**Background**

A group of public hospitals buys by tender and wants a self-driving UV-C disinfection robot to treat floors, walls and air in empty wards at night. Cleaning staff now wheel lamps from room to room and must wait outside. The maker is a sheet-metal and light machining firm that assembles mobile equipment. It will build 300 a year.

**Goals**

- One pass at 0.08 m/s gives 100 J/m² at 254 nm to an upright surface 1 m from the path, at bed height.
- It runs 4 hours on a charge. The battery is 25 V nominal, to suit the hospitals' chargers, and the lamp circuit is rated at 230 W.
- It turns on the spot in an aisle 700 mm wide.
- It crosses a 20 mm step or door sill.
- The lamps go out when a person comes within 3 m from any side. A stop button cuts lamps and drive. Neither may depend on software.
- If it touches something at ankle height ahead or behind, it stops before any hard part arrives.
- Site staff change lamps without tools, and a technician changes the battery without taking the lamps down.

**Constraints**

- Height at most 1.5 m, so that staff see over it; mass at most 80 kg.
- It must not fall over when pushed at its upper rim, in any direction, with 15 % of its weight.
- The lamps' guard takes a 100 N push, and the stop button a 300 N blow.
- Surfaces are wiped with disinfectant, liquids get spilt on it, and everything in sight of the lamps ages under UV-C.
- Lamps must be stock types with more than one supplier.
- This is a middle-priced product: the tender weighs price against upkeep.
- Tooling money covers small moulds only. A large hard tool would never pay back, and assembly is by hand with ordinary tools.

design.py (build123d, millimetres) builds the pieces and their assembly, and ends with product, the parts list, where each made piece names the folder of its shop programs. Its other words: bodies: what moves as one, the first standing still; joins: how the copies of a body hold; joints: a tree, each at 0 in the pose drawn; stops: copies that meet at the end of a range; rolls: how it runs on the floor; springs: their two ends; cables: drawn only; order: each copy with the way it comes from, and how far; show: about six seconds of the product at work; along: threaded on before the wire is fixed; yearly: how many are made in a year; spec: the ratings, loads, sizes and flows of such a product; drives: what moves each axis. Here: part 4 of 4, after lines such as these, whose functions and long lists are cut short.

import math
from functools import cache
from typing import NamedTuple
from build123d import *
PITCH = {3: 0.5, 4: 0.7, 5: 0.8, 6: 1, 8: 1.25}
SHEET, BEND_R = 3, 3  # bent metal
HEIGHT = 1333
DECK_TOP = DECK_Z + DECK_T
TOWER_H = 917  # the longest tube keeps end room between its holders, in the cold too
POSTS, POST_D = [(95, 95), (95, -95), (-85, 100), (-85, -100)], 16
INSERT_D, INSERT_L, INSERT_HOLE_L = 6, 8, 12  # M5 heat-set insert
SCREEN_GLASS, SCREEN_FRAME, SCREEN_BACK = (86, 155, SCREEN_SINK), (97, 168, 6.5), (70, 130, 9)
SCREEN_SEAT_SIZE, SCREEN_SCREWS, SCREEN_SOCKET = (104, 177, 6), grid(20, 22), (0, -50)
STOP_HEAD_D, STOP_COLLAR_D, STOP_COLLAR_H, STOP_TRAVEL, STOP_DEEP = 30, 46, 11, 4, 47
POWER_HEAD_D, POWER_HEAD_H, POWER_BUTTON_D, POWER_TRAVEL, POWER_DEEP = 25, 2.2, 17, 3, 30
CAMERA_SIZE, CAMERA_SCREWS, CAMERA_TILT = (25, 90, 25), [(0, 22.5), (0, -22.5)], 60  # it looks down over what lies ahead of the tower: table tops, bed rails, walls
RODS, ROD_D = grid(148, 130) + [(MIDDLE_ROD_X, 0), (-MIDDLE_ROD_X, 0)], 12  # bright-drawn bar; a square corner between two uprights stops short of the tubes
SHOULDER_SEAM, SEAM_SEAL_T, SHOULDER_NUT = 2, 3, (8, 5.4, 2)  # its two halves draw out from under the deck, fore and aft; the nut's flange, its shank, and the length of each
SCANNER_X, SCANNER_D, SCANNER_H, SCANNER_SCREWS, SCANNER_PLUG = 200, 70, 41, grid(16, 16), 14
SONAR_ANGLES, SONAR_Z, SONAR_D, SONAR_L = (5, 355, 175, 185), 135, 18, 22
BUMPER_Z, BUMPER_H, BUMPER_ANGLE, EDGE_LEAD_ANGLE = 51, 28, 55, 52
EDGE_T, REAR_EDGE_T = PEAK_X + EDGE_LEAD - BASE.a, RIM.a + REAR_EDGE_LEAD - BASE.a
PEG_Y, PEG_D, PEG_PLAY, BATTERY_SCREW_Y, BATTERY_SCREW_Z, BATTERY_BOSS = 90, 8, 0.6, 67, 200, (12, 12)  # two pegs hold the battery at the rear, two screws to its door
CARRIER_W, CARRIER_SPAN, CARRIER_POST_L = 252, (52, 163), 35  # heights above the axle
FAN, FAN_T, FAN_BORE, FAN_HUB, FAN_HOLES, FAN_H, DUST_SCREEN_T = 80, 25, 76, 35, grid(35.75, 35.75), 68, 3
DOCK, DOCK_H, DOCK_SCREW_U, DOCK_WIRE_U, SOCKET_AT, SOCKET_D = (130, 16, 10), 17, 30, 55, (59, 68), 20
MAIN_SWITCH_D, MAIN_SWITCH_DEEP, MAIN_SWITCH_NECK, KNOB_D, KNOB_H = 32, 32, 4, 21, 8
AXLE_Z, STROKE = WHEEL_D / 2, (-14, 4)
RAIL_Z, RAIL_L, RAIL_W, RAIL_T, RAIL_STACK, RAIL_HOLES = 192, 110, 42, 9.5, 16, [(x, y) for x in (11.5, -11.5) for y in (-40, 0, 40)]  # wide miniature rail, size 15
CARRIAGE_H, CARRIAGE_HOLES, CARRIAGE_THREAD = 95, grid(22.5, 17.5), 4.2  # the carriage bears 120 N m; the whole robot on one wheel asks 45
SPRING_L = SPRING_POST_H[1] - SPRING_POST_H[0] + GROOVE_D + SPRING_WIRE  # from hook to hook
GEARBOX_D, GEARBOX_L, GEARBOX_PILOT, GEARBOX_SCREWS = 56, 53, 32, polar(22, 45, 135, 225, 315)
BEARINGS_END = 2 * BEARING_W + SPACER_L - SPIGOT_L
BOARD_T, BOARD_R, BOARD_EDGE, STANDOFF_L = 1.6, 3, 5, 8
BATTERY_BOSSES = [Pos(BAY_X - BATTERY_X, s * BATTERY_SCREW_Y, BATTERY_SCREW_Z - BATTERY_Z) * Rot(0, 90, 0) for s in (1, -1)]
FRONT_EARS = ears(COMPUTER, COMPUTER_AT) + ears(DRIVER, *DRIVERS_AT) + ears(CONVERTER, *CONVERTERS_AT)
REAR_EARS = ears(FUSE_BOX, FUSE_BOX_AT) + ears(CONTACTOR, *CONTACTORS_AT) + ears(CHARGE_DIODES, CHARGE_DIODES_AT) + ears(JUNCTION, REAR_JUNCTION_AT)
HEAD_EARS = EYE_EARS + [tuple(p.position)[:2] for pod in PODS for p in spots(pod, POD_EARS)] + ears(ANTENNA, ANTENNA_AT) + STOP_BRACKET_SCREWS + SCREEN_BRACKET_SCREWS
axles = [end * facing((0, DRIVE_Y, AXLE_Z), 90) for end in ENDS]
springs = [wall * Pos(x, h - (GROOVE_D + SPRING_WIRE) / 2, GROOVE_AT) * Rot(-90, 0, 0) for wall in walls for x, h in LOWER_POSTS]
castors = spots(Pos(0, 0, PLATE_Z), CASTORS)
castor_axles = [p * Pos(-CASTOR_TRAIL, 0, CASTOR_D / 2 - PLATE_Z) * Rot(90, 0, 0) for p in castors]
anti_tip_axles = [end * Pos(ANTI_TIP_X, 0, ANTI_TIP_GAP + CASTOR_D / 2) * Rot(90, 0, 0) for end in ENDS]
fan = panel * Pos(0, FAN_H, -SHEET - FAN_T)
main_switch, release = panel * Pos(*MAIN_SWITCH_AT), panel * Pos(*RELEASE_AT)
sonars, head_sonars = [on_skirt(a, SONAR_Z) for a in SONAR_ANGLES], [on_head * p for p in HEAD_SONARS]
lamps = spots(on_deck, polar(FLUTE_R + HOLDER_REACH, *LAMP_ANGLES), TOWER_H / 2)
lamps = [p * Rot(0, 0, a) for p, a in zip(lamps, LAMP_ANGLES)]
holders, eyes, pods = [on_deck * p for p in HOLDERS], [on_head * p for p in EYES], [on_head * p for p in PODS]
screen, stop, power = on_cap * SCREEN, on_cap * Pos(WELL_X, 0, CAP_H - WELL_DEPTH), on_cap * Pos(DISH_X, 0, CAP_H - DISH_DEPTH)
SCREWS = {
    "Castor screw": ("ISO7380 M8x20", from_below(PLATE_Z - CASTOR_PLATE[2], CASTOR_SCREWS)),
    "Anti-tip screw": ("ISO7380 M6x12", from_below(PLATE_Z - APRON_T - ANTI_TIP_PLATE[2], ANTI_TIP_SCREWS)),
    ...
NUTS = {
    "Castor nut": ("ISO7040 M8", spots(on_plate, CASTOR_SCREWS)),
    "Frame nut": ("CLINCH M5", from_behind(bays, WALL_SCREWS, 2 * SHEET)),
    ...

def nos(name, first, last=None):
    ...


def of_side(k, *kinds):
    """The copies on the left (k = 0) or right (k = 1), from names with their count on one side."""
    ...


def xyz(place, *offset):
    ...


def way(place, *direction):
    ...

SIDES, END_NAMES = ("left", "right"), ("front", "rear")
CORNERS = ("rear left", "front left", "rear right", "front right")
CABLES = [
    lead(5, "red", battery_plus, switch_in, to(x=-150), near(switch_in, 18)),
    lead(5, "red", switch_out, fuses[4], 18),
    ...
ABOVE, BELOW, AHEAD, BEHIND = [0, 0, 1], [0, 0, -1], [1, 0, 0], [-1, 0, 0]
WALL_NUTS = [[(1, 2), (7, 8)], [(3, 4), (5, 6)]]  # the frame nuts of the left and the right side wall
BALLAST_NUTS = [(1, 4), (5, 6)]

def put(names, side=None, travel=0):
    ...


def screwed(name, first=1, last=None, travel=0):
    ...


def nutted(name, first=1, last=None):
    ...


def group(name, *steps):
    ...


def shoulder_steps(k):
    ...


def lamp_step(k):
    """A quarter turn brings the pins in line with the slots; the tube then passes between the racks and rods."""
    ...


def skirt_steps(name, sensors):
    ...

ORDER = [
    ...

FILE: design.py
    group("door", put(["Battery door-1"]), *nutted("Deck nut", 7), put(["Computer-1", *nos("Motor driver", 1, 2), "Computer converter-1", "Logic converter-1", *nos("Standoff", 1, 4)], AHEAD, 60),
          *screwed("Unit screw", 1, len(FRONT_EARS), 60), put(["Control board-1"], AHEAD, 60), *screwed("Board screw", 1, 4)),
    put(["@door"], AHEAD, 150), *screwed("Door screw"), *screwed("Battery screw"), put(nos("Sealing washer", 7, 8), ABOVE, 20), *screwed("Deck screw", 7),
    # all leads are plugged while both bays are open; the scanner's recess then closes the front one
    group("scanner", put(["Scanner stand-1"]), *nutted("Foot nut", 1, 2), *[put([f"Recess {part}-1"], ABOVE, 20) for part in ("floor", "wall", "roof")],
          put(["Laser scanner-1"], AHEAD, 90), *screwed("Scanner screw"), put(["Sensor junction-1"], AHEAD, 70), *screwed("Unit screw", len(FRONT_EARS + REAR_EARS) + 1)),
    {"put": ["@scanner"], "path": [[0, 0, 1], [120, 0, 0]]}, *screwed("Stand screw", 1, 2),
    *[{"put": [f"Person sensor-{n}"], "path": [way(eye, -25, 0, 0), [0, 0, 40]]} for n, eye in enumerate(eyes, 1)],
    *[{"put": [f"Head sonar-{n}"], "path": [way(sonar, -20, 0, 0), [0, 0, 40]]} for n, sonar in enumerate(head_sonars, 1)],
    put(["Antenna-1", "Stop bracket-1", *nos("Speaker pod", 1, 2), *nos("Standoff", 9, 12)], ABOVE, 40), *screwed("Head screw", 1, len(HEAD_EARS) - 2, 110),
    put(["Head board-1"], ABOVE, 40), *screwed("Board screw", 9),
    group("screen", put(["Screen-1", "Screen glass-1"]), put(["Screen gasket-1"], way(screen), 10), put(["Screen bracket-1"], way(screen, 0, 0, -1), 20), *screwed("Screen screw")),
    put(["@screen"], ABOVE, 100), *screwed("Head screw", len(HEAD_EARS) - 1, travel=110), put(nos("Speaker", 1, 2), ABOVE, 30), put(nos("Speaker gasket", 1, 2), ABOVE, 30),
    group("posts", put(nos("Cap post", 1, 4)), put(nos("Post insert", 1, 4), BELOW, 15)),
    group("cap", put(["Cap-1"]), put(["@posts"], BELOW, 45), put(["Peak plate-1"], BELOW, 20),
          put(["Stop button body-1", "Stop button head-1"], ABOVE, 80), put(["Power button body-1", "Power button-1"], ABOVE, 45),
          put(["Stop button nut-1", "Power button nut-1"], BELOW, 120),
          group("band", put(["Band-1"]), put(nos("Marker light", 1, 2), ABOVE, 30)), put(["@band"], BELOW, 80)),
    put(["@cap"], ABOVE, 120), *[{"put": [f"Post screw-{n}"], "path": [[0, 0, -40], [0, math.copysign(200, y), 0]]} for n, (x, y) in enumerate(POSTS, 1)],
    *shoulder_steps(0), *shoulder_steps(1), put(nos("Shoulder washer", 1, 8), ABOVE, 20), *screwed("Shoulder screw"),
    group("front skirt", *skirt_steps("Front skirt-1", (1, 2)), put(["Safety edge-1"], AHEAD, 100)), put(["@front skirt"], AHEAD, 270),
    group("rear skirt", *skirt_steps("Rear skirt-1", (3, 4)), put(["Rear bumper-1"], BEHIND, 100)), put(["@rear skirt"], BEHIND, 270), *screwed("Skirt screw"),
    *[lamp_step(k) for k in range(len(lamps))]]


# Pieces

def made(name, material, finish):
    return name, {"folder": name.lower().replace(" ", "_"), "material": material, "finish": finish}


def bought(name, finish, grams, material="ABS", **more):
    return {"bought": name, "finish": finish, "material": material, "grams": grams, **more}


def tapped(d, points, z, depth):
    return [{"male": False, "d": d, "pitch": PITCH[d], "from": [x, y, z], "to": [x, y, z + depth]} for x, y in points]


def fine(male, d, pitch, start, end):
    return [{"male": male, "d": d, "pitch": pitch, "from": [0, 0, start], "to": [0, 0, end]}]


STEEL, ALU_SHEET, ALU_BAR, PROFILE = "mild steel S235", "aluminium 5052-H32", "aluminium 6061-T6", "aluminium 6063-T6"
WHITE, SILVER, DARK, FRAME_GREY = "#dde5ec paint", "#b1b3b8 paint", "#34383c paint", "dark grey paint"
CASTOR = "plate castor, 75 mm polyurethane wheel, 100 high, double ball race, 75 kg"
ANTI_TIP = "fixed castor, 75 mm polyurethane wheel, 93 high, 75 kg"
GUIDE = "profile rail and carriage miniature 15, wide"
GEAR_MOTOR = "brushless servo gear motor 24 V 60 W, planetary gearbox 50:1, spring-applied brake 0.4 N m 24 V 5 W, 1000-line encoder"
TUBE = "germicidal lamp tube T8 30 W, UV-C 254 nm, G13"
DISPLAY = "7-inch touch screen 1024 x 600, 5 V 3 W"
STOP_BUTTON = "emergency stop button 22 mm, low profile, 30 head, 2 NC 6 A"
POWER_BUTTON = "stainless push button 22 mm, momentary, 5 A, with a 5 V light ring"
RELEASE_BUTTON = "stainless push button 22 mm, latching, 5 A, with a 24 V light ring"
MAIN_SWITCH = "rotary battery isolator switch 22 mm, 48 V 60 A, with detents at on and off"
COOLING_FAN = "axial fan 80 x 80 x 25, 24 V 2 W, 64 m3/h"
CHARGE_SOCKET = "circular connector GX20, 4 pins, 15 A"
SONAR = "ultrasonic sensor M18, 5 V, 0.03 to 2 m"

PIECES = {
    **dict([
        made("Cap", "ABS", WHITE), made("Band", "ABS", SILVER), made("Head tray", "ABS", DARK), made("Peak plate", "ABS", "#dde5ec plastic"), made("Cap post", "ABS", "#dde5ec plastic"),
        made("Head plate", ALU_SHEET, "aluminium"), made("Screen bracket", ALU_SHEET, "aluminium"), made("Screen gasket", "foam", "#c9cdd1 rubber"),
        made("Speaker pod", "ABS", "black plastic"), made("Speaker gasket", "foam", "black rubber"),
        made("Deck", ALU_SHEET, "aluminium"), made("Column", PROFILE, "polished aluminium"), made("Side rack", PROFILE, WHITE), made("Guard rod", "stainless steel 304", "stainless steel"),
        made("Ballast carrier", ALU_SHEET, "aluminium"), made("Camera bracket", ALU_SHEET, "aluminium"),
        made("Base shoulder", "ABS", SILVER), made("Seam seal", "foam", "#b1b3b8 rubber"), made("Step runner", "acetal (POM)", "black plastic"),
        made("Front skirt", "ABS", WHITE), made("Rear skirt", "ABS", WHITE),
        *[made(f"Recess {part}", "ABS", "black plastic") for part in ("floor", "wall", "roof")], made("Dust screen", "foam", "black rubber"),
        *[made(name, STEEL, FRAME_GREY) for name in ("Base plate", "Side bar", "Front bulkhead", "Rear bulkhead", "Side wall", "Battery tray", "Battery door",
                                                     "Scanner stand", "Rear panel", "Skirt bracket", "Stop bracket", "Apron")],
        *[made(name, ALU_BAR, "aluminium") for name in ("Motor plate", "Bearing housing", "Rim", "Bearing spacer", "Inner spacer")],
        made("Spindle", "steel C45", "blackened steel"), made("Tyre", "rubber", "#8c8f92 rubber"), made("Spring", "spring steel", "zinc steel"),
        *[made(name, "free-cutting steel 11SMnPb30", "zinc steel") for name in ("Limit block", "Wall post", "Plate post")],
        *[made(name, "FR4", "green plastic") for name in ("Control board", "Relay board", "Head board")]]),
    **{name: {"bought": kind} for name, (kind, places) in (SCREWS | NUTS).items()},
    "Castor plate": bought(CASTOR, "zinc steel", 153, "steel"),
    "Castor fork": bought(CASTOR, "zinc steel", 194, "steel"),
    "Castor wheel": bought(CASTOR, "#8c8f92 plastic", 87, "PA6"),
    "Anti-tip fork": bought(ANTI_TIP, "zinc steel", 230, "steel"),
    "Anti-tip wheel": bought(ANTI_TIP, "#8c8f92 plastic", 87, "PA6"),
    "Rail": bought(GUIDE, "steel", 315, "steel"),
    "Carriage": bought(GUIDE, "steel", 215, "steel", threads=tapped(4, CARRIAGE_HOLES, RAIL_STACK, -CARRIAGE_THREAD)),
    "Gearbox": bought(GEAR_MOTOR, "steel", 720, "steel", threads=tapped(5, GEARBOX_SCREWS, 0, -10)),
    "Wheel motor": bought(GEAR_MOTOR, "black paint", 1100, "steel"),
    "Gearbox shaft": bought(GEAR_MOTOR, "steel", 120, "steel"),
    "Key": bought("feather key 4 x 4 x 20, round ends, C45", "steel", 2.4, "steel"),

    "Bearing outer ring": {"bought": "BEARING 6004"},
    "Bearing inner ring": {"bought": "BEARING 6004"},
    "Shaft seal": bought("rotary shaft seal 25 x 40 x 7, type A, nbr", "black rubber", 11.8, "rubber"),
    "Circlip": bought("shaft circlip DIN 471 20 x 1.2, groove 19 x 1.3", "blackened steel", 1.3, "spring steel", flexible=True),
    "Battery": bought("lithium-ion battery 25 V 100 Ah, 7S, slide-in case with sunken handles, protection board, thermistor, 40 A fuse, and a charge port with its own 20 A fuse", "#2f5d9e paint", 18000, "steel",
                      threads=[{"male": False, "d": 6, "pitch": PITCH[6], "from": list(boss.position), "to": xyz(boss, 0, 0, -BATTERY_BOSS[1])} for boss in BATTERY_BOSSES]),
    "Base cable entry": bought("split rubber grommet with strain relief, hole 30, panel 5, for 2 cables", "black rubber", 6, "rubber"),
    "Head cable entry": bought("split rubber grommet with strain relief, hole 40, panel 4, for 4 cables", "black rubber", 9, "rubber"),
    "Deck grommet": bought("rubber grommet with a 12 mm collar, hole 40, bore 32, panel 4", "black rubber", 12, "rubber"),
    "Sensor grommet": bought("rubber grommet, hole 16, bore 10, panel 5", "black rubber", 1.2, "rubber"),
    "Camera grommet": bought("split rubber grommet, hole 16, bore 10, panel 4, silicone", "black rubber", 1.1, "rubber"),
    "Sealing washer": bought("bonded sealing washer for M5, 14 mm, stainless with an EPDM face", "stainless steel", 1.3, "stainless steel"),
    "Shoulder washer": bought("bonded sealing washer for M4, 10 mm, stainless with an EPDM face", "stainless steel", 0.6, "stainless steel"),
    "Shoulder nut": bought("flanged press-in insert M4 for plastic sheet, knurled, hole 5.4", "brass", 0.8, "brass", threads=tapped(4, [(0, 0)], SHOULDER_NUT[2], -2 * SHOULDER_NUT[2])),
    "Column pin": bought("slotted spring pin ISO 8752 5 x 16", "blackened steel", 1.5, "spring steel"),
    "Stud nut": {"bought": "ISO4032 M6"},
    "Earth lug": bought("bare ring terminal DIN 46234, M6, 2.5 mm2", "tin", 1, "copper"),
    "Earth washer": bought("serrated lock washer DIN 6798 A 6.4", "zinc steel", 0.3, "spring steel"),
    "Computer": bought("fanless embedded computer 12 V 15 W, USB, HDMI, RS-485, Wi-Fi", "dark grey paint", 550, "aluminium"),
    "Motor driver": bought("brushless servo driver 24 V, 5 A, 10 A peak, RS-485, with dynamic brake, brake output, a looped-through 24 V release input, and NC limit inputs for forward and reverse", "black paint", 160, "aluminium"),
    "Computer converter": bought("DC-DC converter 18-36 V to 12 V 5 A", "aluminium", 70, "aluminium"),
    "Logic converter": bought("DC-DC converter 18-36 V to 5 V 5 A", "aluminium", 70, "aluminium"),
    "Fuse box": bought("blade fuse box, 7 ways, 32 V 60 A, with minus bar", "black plastic", 160),
    "Contactor": bought("DC contactor 50 A, coil 24 V 3 W", "black plastic", 150),
    "Charge diodes": bought("ideal-diode module, two inputs, 60 V 20 A, with a charger-present output for each", "aluminium", 50, "aluminium"),
    "Inverter": bought("sine inverter 24 V to 230 V 300 W, earthed neutral, with 10 mA residual-current and overload cut-out", "#2f5d9e paint", 700, "aluminium"),
    "Ballast": bought("electronic ballast 230 V, 2 x 30 W T8", "white paint", 190, "steel"),
    "Standoff": bought("brass hexagon spacer M3, 8 long, with a 6 mm stud", "brass", 1.8, "brass", threads=fine(True, 3, 0.5, 0, -6) + tapped(3, [(0, 0)], STANDOFF_L, -6)),
    "Carrier post": bought("steel hexagon spacer M4, 35 long, with a 6 mm stud", "zinc steel", 11, "steel", threads=fine(True, 4, 0.7, 0, -6) + tapped(4, [(0, 0)], CARRIER_POST_L, -8)),
    "Sensor junction": bought("passive sensor distribution box, 5 ports and a trunk socket, 30 V 2 A", "black plastic", 30),
    "Post insert": {"bought": f"INSERT M5x{INSERT_L}"},
    "Laser scanner": bought("laser scanner 360 degrees, 25 m, 5 V 2 W", "black plastic", 190, threads=tapped(3, SCANNER_SCREWS, 0, 6)),
    "Depth camera": bought("stereo depth camera, USB 3, 5 V 2 W", "#1c1e21 paint", 75, "aluminium", threads=tapped(3, CAMERA_SCREWS, 0, 6)),
    "Drop sensor": bought("infrared cliff sensor 5 V, switching at 40 to 300 mm, contact closed over floor, with a socket for the next sensor", "black plastic", 6),
    "Ultrasonic sensor": bought(SONAR, "black plastic", 14, threads=fine(True, SONAR_D, 1, 0, -SONAR_L)),
    "Sensor nut": bought(SONAR, "black plastic", 1, threads=fine(False, SONAR_D, 1, 0, 4)),
    "Safety edge": bought(f"safety edge {BUMPER_H} x {EDGE_T}, NC contact chain 30 V 1 A, switching within 3 mm, self-adhesive", "black rubber", 250, "rubber"),
    "Rear bumper": bought(f"flat safety edge {BUMPER_H} x {REAR_EDGE_T}, NC contact chain 30 V 1 A, switching within 1.5 mm, self-adhesive", "black rubber", 120, "rubber"),
    "Fan frame": bought(COOLING_FAN, "black plastic", 50),
    "Fan rotor": bought(COOLING_FAN, "black plastic", 30),
    "Dock contacts": bought("charging contact block, 2 poles, 30 A, with two 5 V infrared beacon receivers", "copper", 60, "PA6", threads=tapped(4, [(DOCK_SCREW_U, 0), (-DOCK_SCREW_U, 0)], 0, 7)),
    "Charging socket": bought(CHARGE_SOCKET, "nickel", 20, "zinc", threads=fine(True, SOCKET_D, 1, 0, 13)),
    "Socket nut": bought(CHARGE_SOCKET, "nickel", 2, "zinc", threads=fine(False, SOCKET_D, 1, 0, 2)),
    "Lamp holder": bought("lamp holder G13, rotary lock, 250 V 2 A, UV-stable", "white plastic", 12, "PC"),
    "Lamp tube": bought(TUBE, "#c9d8ff plastic", 125, "glass"),
    "Lamp cap": bought(TUBE, "aluminium", 6, "aluminium"),
    "Person sensor": bought("passive infrared sensor 5 V, 110 degrees, 5 m, NC contact 30 V 0.5 A", "white plastic", 12),
    "Head sonar": bought("ultrasonic sensor module, 5 V, 60 degrees, 0.03 to 2 m, trigger and echo", "black plastic", 14),
    "Antenna": bought("Wi-Fi antenna 2.4 and 5 GHz", "black plastic", 25),
    "Speaker": bought("flat loudspeaker 40 mm, 8 ohm, 1 W", "black plastic", 8),
    "Marker light": bought("LED marker light 5 V 0.2 W", "#e8ebee plastic", 3, "PC"),
    "Screen": bought(DISPLAY, "#4b5054 plastic", 190, threads=tapped(3, SCREEN_SCREWS, -SCREEN_FRAME[2] - SCREEN_BACK[2], 6)),
    "Screen glass": bought(DISPLAY, "#707a7e paint", 110, "glass"),
    "Stop button body": bought(STOP_BUTTON, "#e3c04a plastic", 45, "PA6", threads=fine(True, 22, 1.5, 0, -13)),
    "Stop button head": bought(STOP_BUTTON, "#d2453f plastic", 10, "PA6"),
    "Stop button nut": bought(STOP_BUTTON, "black plastic", 2, "PA6", threads=fine(False, 22, 1.5, 0, 5)),
    "Power button body": bought(POWER_BUTTON, "stainless steel", 22, "stainless steel", threads=fine(True, 22, 1, 0, -16)),
    "Power button": bought(POWER_BUTTON, "stainless steel", 4, "stainless steel"),
    "Power button nut": bought(POWER_BUTTON, "nickel", 3, "brass", threads=fine(False, 22, 1, 0, 3)),
    "Release button body": bought(RELEASE_BUTTON, "stainless steel", 22, "stainless steel", threads=fine(True, 22, 1, 0, -16)),
    "Release button": bought(RELEASE_BUTTON, "stainless steel", 4, "stainless steel"),
    "Release button nut": bought(RELEASE_BUTTON, "nickel", 3, "brass", threads=fine(False, 22, 1, 0, 3)),
    "Main switch body": bought(MAIN_SWITCH, "black plastic", 60, "PA6", threads=fine(True, 22, 1, -SHEET, MAIN_SWITCH_NECK)),
    "Main switch knob": bought(MAIN_SWITCH, "#d2453f plastic", 4, "PA6"),
    "Main switch nut": bought(MAIN_SWITCH, "nickel", 4, "brass", threads=fine(False, 22, 1, 0, 3)),
}


def pairs(first, second, how):
    return [[a, b, how] for a, b in zip(first, second * (len(first) if len(second) == 1 else 1))]


def drive_unit_joins(k):
    housing, spindle = [f"Bearing housing-{k + 1}"], [f"Spindle-{k + 1}"]
    return (pairs(of_side(k, ("Bearing outer ring", 2), ("Shaft seal", 1)), housing, "press") + pairs(of_side(k, ("Bearing inner ring", 2)), spindle, "press")
            + pairs(of_side(k, ("Circlip", 1)), spindle, "snap"))


CLINCHED = [("Deck nut", 1, 2, "Front bulkhead-1"), ("Deck nut", 3, 6, "Rear bulkhead-1"), ("Deck nut", 7, 8, "Battery door-1"), ("Foot nut", 1, 2, "Scanner stand-1"), ("Foot nut", 3, 4, "Rear panel-1"),
            ("Foot nut", 5, 8, "Front bulkhead-1"), ("Foot nut", 9, 12, "Rear bulkhead-1"), ("Fan nut", 1, 4, "Rear panel-1"),
            *[("Ballast nut", *BALLAST_NUTS[k], f"Ballast carrier-{k + 1}") for k in (0, 1)], *[("Frame nut", *n, f"Side wall-{k + 1}") for k in (0, 1) for n in WALL_NUTS[k]],
            *[("Door nut", 2 * k + 1, 2 * k + 2, f"Side wall-{k + 1}") for k in (0, 1)], *[("Shoulder nut", 4 * k + 1, 4 * k + 4, f"Base shoulder-{k + 1}") for k in (0, 1)]]

BODIES = {
    "frame": ["Base plate-1"],
    **{f"{side} carrier": of_side(k, ("Motor plate", 1), ("Carriage", 1), ("Gearbox", 1), ("Wheel motor", 1), ("Bearing housing", 1),
                                 ("Bearing outer ring", 2), ("Bearing spacer", 1), ("Shaft seal", 1),
                                 ("Carriage screw", 4), ("Gearbox screw", 4), ("Housing screw", 4), ("Plate post", 2), ("Plate post screw", 2)) for k, side in enumerate(SIDES)},
    **{f"{side} wheel": of_side(k, ("Gearbox shaft", 1), ("Key", 1), ("Spindle", 1), ("Bearing inner ring", 2), ("Inner spacer", 1), ("Circlip", 1),
                               ("Rim", 1), ("Tyre", 1), ("Wheel screw", 4)) for k, side in enumerate(SIDES)},
    **{f"{corner} fork": [f"Castor fork-{n}"] for n, corner in enumerate(CORNERS, 1)},
    **{f"{corner} castor wheel": [f"Castor wheel-{n}"] for n, corner in enumerate(CORNERS, 1)},
    **{f"{end} anti-tip wheel": [f"Anti-tip wheel-{n}"] for n, end in enumerate(END_NAMES, 1)},
    "stop button": ["Stop button head-1"], "power button": ["Power button-1"], "release button": ["Release button-1"], "main switch": ["Main switch knob-1"], "fan": ["Fan rotor-1"]}

JOINTS = [
    *[{"name": f"{side} suspension", "type": "slide", "on": "frame", "moves": f"{side} carrier", "at": xyz(axle), "axis": ABOVE, "range": list(STROKE)} for side, axle in zip(SIDES, axles)],
    *[{"name": f"{side} wheel", "type": "hinge", "on": f"{side} carrier", "moves": f"{side} wheel", "at": xyz(axle, 0, 0, BEARINGS_END / 2), "axis": [0, 1, 0]} for side, axle in zip(SIDES, axles)],
    *[{"name": f"{corner} swivel", "type": "hinge", "on": "frame", "moves": f"{corner} fork", "at": xyz(place, 0, 0, -10), "axis": ABOVE} for corner, place in zip(CORNERS, castors)],
    *[{"name": f"{corner} castor", "type": "hinge", "on": f"{corner} fork", "moves": f"{corner} castor wheel", "at": xyz(place), "axis": [0, 1, 0]} for corner, place in zip(CORNERS, castor_axles)],
    *[{"name": f"{end} anti-tip", "type": "hinge", "on": "frame", "moves": f"{end} anti-tip wheel", "at": xyz(place), "axis": [0, 1, 0]} for end, place in zip(END_NAMES, anti_tip_axles)],
    {"name": "main switch", "type": "hinge", "on": "frame", "moves": "main switch", "at": xyz(main_switch), "axis": BEHIND, "holds_by": ["Main switch body-1", "Main switch knob-1"]},
    {"name": "release button", "type": "slide", "on": "frame", "moves": "release button", "at": xyz(release), "axis": AHEAD, "range": [0, POWER_TRAVEL]},
    {"name": "stop button", "type": "slide", "on": "frame", "moves": "stop button", "at": xyz(stop), "axis": BELOW, "range": [0, STOP_TRAVEL]},
    {"name": "power button", "type": "slide", "on": "frame", "moves": "power button", "at": xyz(power), "axis": BELOW, "range": [0, POWER_TRAVEL]},
    {"name": "fan", "type": "hinge", "on": "frame", "moves": "fan", "at": xyz(fan, 0, 0, FAN_T / 2), "axis": AHEAD}]

product = {
    "name": "UV-C disinfection robot",
    "yearly": 300,
    "pieces": PIECES,
    "bodies": BODIES,
    "joins": [
        *drive_unit_joins(0), *drive_unit_joins(1), *pairs(nos("Tyre", 1, 2), nos("Rim", 1, 2), "glue"),
        *[join for name, first, last, sheet in CLINCHED for join in pairs(nos(name, first, last), [sheet], "press")],
        *pairs(nos("Column pin", 1, 4), ["Column-1"], "press"),
        *pairs(nos("Seam seal", 1, 2), nos("Base shoulder", 1, 2), "glue"),
        *pairs(nos("Post insert", 1, 4), nos("Cap post", 1, 4), "press"),  # knurled, and melted in
        *pairs([*nos("Cap post", 1, 4), "Band-1"], ["Cap-1"], "glue"),
        *pairs([*nos("Marker light", 1, 2), "Peak plate-1"], ["Band-1"], "glue"),
        *pairs(nos("Speaker", 1, 2), nos("Speaker pod", 1, 2), "glue"), *pairs(nos("Speaker gasket", 1, 2), nos("Speaker pod", 1, 2), "glue"),
        *pairs(nos("Lamp cap", 1, 12), [f"Lamp tube-{k // 2 + 1}" for k in range(12)], "glue"),
        *pairs(nos("Lamp cap", 1, 12), [f"Lamp holder-{k // 2 + 6 * (k % 2) + 1}" for k in range(12)], "snap"),  # locked by a quarter turn
        *pairs(["Recess floor-1", "Recess roof-1"], ["Recess wall-1"], "glue"),
        ["Screen gasket-1", "Screen-1", "glue"], ["Safety edge-1", "Front skirt-1", "glue"], ["Rear bumper-1", "Rear skirt-1", "glue"],
        ["Dust screen-1", "Rear panel-1", "glue"]],  # on adhesive hook tape, from which it peels to be washed
    "joints": JOINTS,
    "stops": [{"joint": f"{side} suspension", "at": at, "between": [f"Motor plate-{k + 1}", f"Limit block-{2 * k + 1}"]} for k, side in enumerate(SIDES) for at in STROKE],
    "springs": [{"copy": f"Spring-{k + 1}", "from": ["frame", xyz(place)], "to": [f"{SIDES[k // 2]} carrier", xyz(place, 0, 0, SPRING_L)]} for k, place in enumerate(springs)],
    "rolls": {"along": AHEAD, "wheels": [[f"{side} wheel", f"Tyre-{n}"] for n, side in enumerate(SIDES, 1)] + [[f"{corner} castor", f"Castor wheel-{n}"] for n, corner in enumerate(CORNERS, 1)]},
    "drives": [{"joint": f"{side} wheel", "by": [f"Gearbox-{n}", f"Gearbox shaft-{n}"], "rated": 8.5, "peak": 17, "speed": 46, "brake": True} for n, side in enumerate(SIDES, 1)],
    # Rails; a cable is drawn as its sheath, with lead, return and any earth core inside
    #   25 V, 40 A     battery -> main switch in the rear panel -> fuse box, by two single cores; the only way into the fuse box, so that with the switch off nothing draws, on the charger too
    #   25 V, 15 A     dock contacts or charging socket -> charge diodes, which keep both dead while they lie open -> the battery's fused charge port; it charges with the main switch on or off
    #   25 V, 15 A     fuse box -> drive contactor -> right driver -> left driver; each motor takes 3.2 A, 6.5 A at its peak, and its brake 0.2 A from its driver, through the motor's cable;
    #                  when the contactor drops, the motors are shorted and the brakes close
    #   25 V, 1 A      fuse box -> release button -> right driver -> left driver: opens both brakes and the short without the contactor, so that the robot can be wheeled;
    #                  the drivers then refuse to drive
    #   25 V, 15 A     fuse box -> lamp contactor -> inverter, 9 A with all lamps lit
    #   230 V, 2 A     inverter -> fuse and relays on the relay board -> three ballasts -> twelve holders, 0.9 A with all lamps lit
    #   earth          inverter -> stud on the rear bulkhead -> screw through the deck into the column -> screw through the head plate; the ballasts by their third core
    #   25 V, 1 A      fuse box -> relay board: the relays, both contactor coils, the fan, and 5 V for the rear sensors and the beacon receivers
    #   12 V, 5 A      fuse box -> computer converter -> computer, which feeds screen, scanner and camera over USB
    #   5 V, 2 A       the same fuse -> logic converter -> control board -> the front sensors and the head board
    # Signals
    #   motors and encoders -> their drivers -> computer (RS-485); scanner, camera, screen, antenna and control board -> computer
    #   at each end, two sonars, four drop sensors and the safety edge -> sensor junction -> control board (front) or relay board (rear)
    #   two sonars in the head -> head board -> control board
    #   beacon receivers and the charge diodes' charger-present outputs -> relay board -> control board, which doesn't drive off with the charging lead in
    #   drive contactor's coil: through one contact of the stop button; lamp coils: through the other contact and the four person sensors
    #   each of these two loops has a latch on the control board, which drops when the loop opens or the program's pulses stop for 0.27 s, and stays down until it is armed again
    #   stop button -> front safety edge -> control board -> the forward limit input of both drivers, and the rear edge to their reverse input: a touch stops that direction without software,
    #   and leaves the other free, so that the robot backs off. The controller reads the edges too, and drops the drive latch if the wheels run on
    #   power button -> head board -> control board, which wakes the computer and arms the latches; speakers and marker lights -> head board
    "cables": CABLES,
    "order": ORDER,
    "show": [{"move": {"power button": POWER_TRAVEL}, "seconds": 0.3}, {"move": {"power button": 0}, "light": True, "seconds": 0.5},
             {"move": {"roll": 240, "fan": 1440}, "seconds": 3, "steady": True},
             {"move": {"left suspension": STROKE[1], "right suspension": STROKE[1]}, "seconds": 0.6}, {"move": {"left suspension": 0, "right suspension": 0}, "seconds": 0.6},
             {"move": {"roll": 120, **{f"{corner} swivel": 180 for corner in CORNERS}}, "seconds": 2},
             {"move": {"stop button": STOP_TRAVEL}, "light": False, "seconds": 0.4}],
    "spec": {"size": [507, 504, HEIGHT], "grams": 70000,
             "volts": 25, "watts": 230, "run_hours": 4,
             "loads": [{"on": "Stop button body-1", "newtons": 300, "way": BELOW, "at": xyz(stop, 0, 0, STOP_COLLAR_H)},
                       {"on": "Guard rod-2", "newtons": 100, "way": BEHIND, "at": [*RODS[1], DECK_TOP + TOWER_H / 2]},
                       {"joint": "left wheel", "newton_metres": 17}]},
}
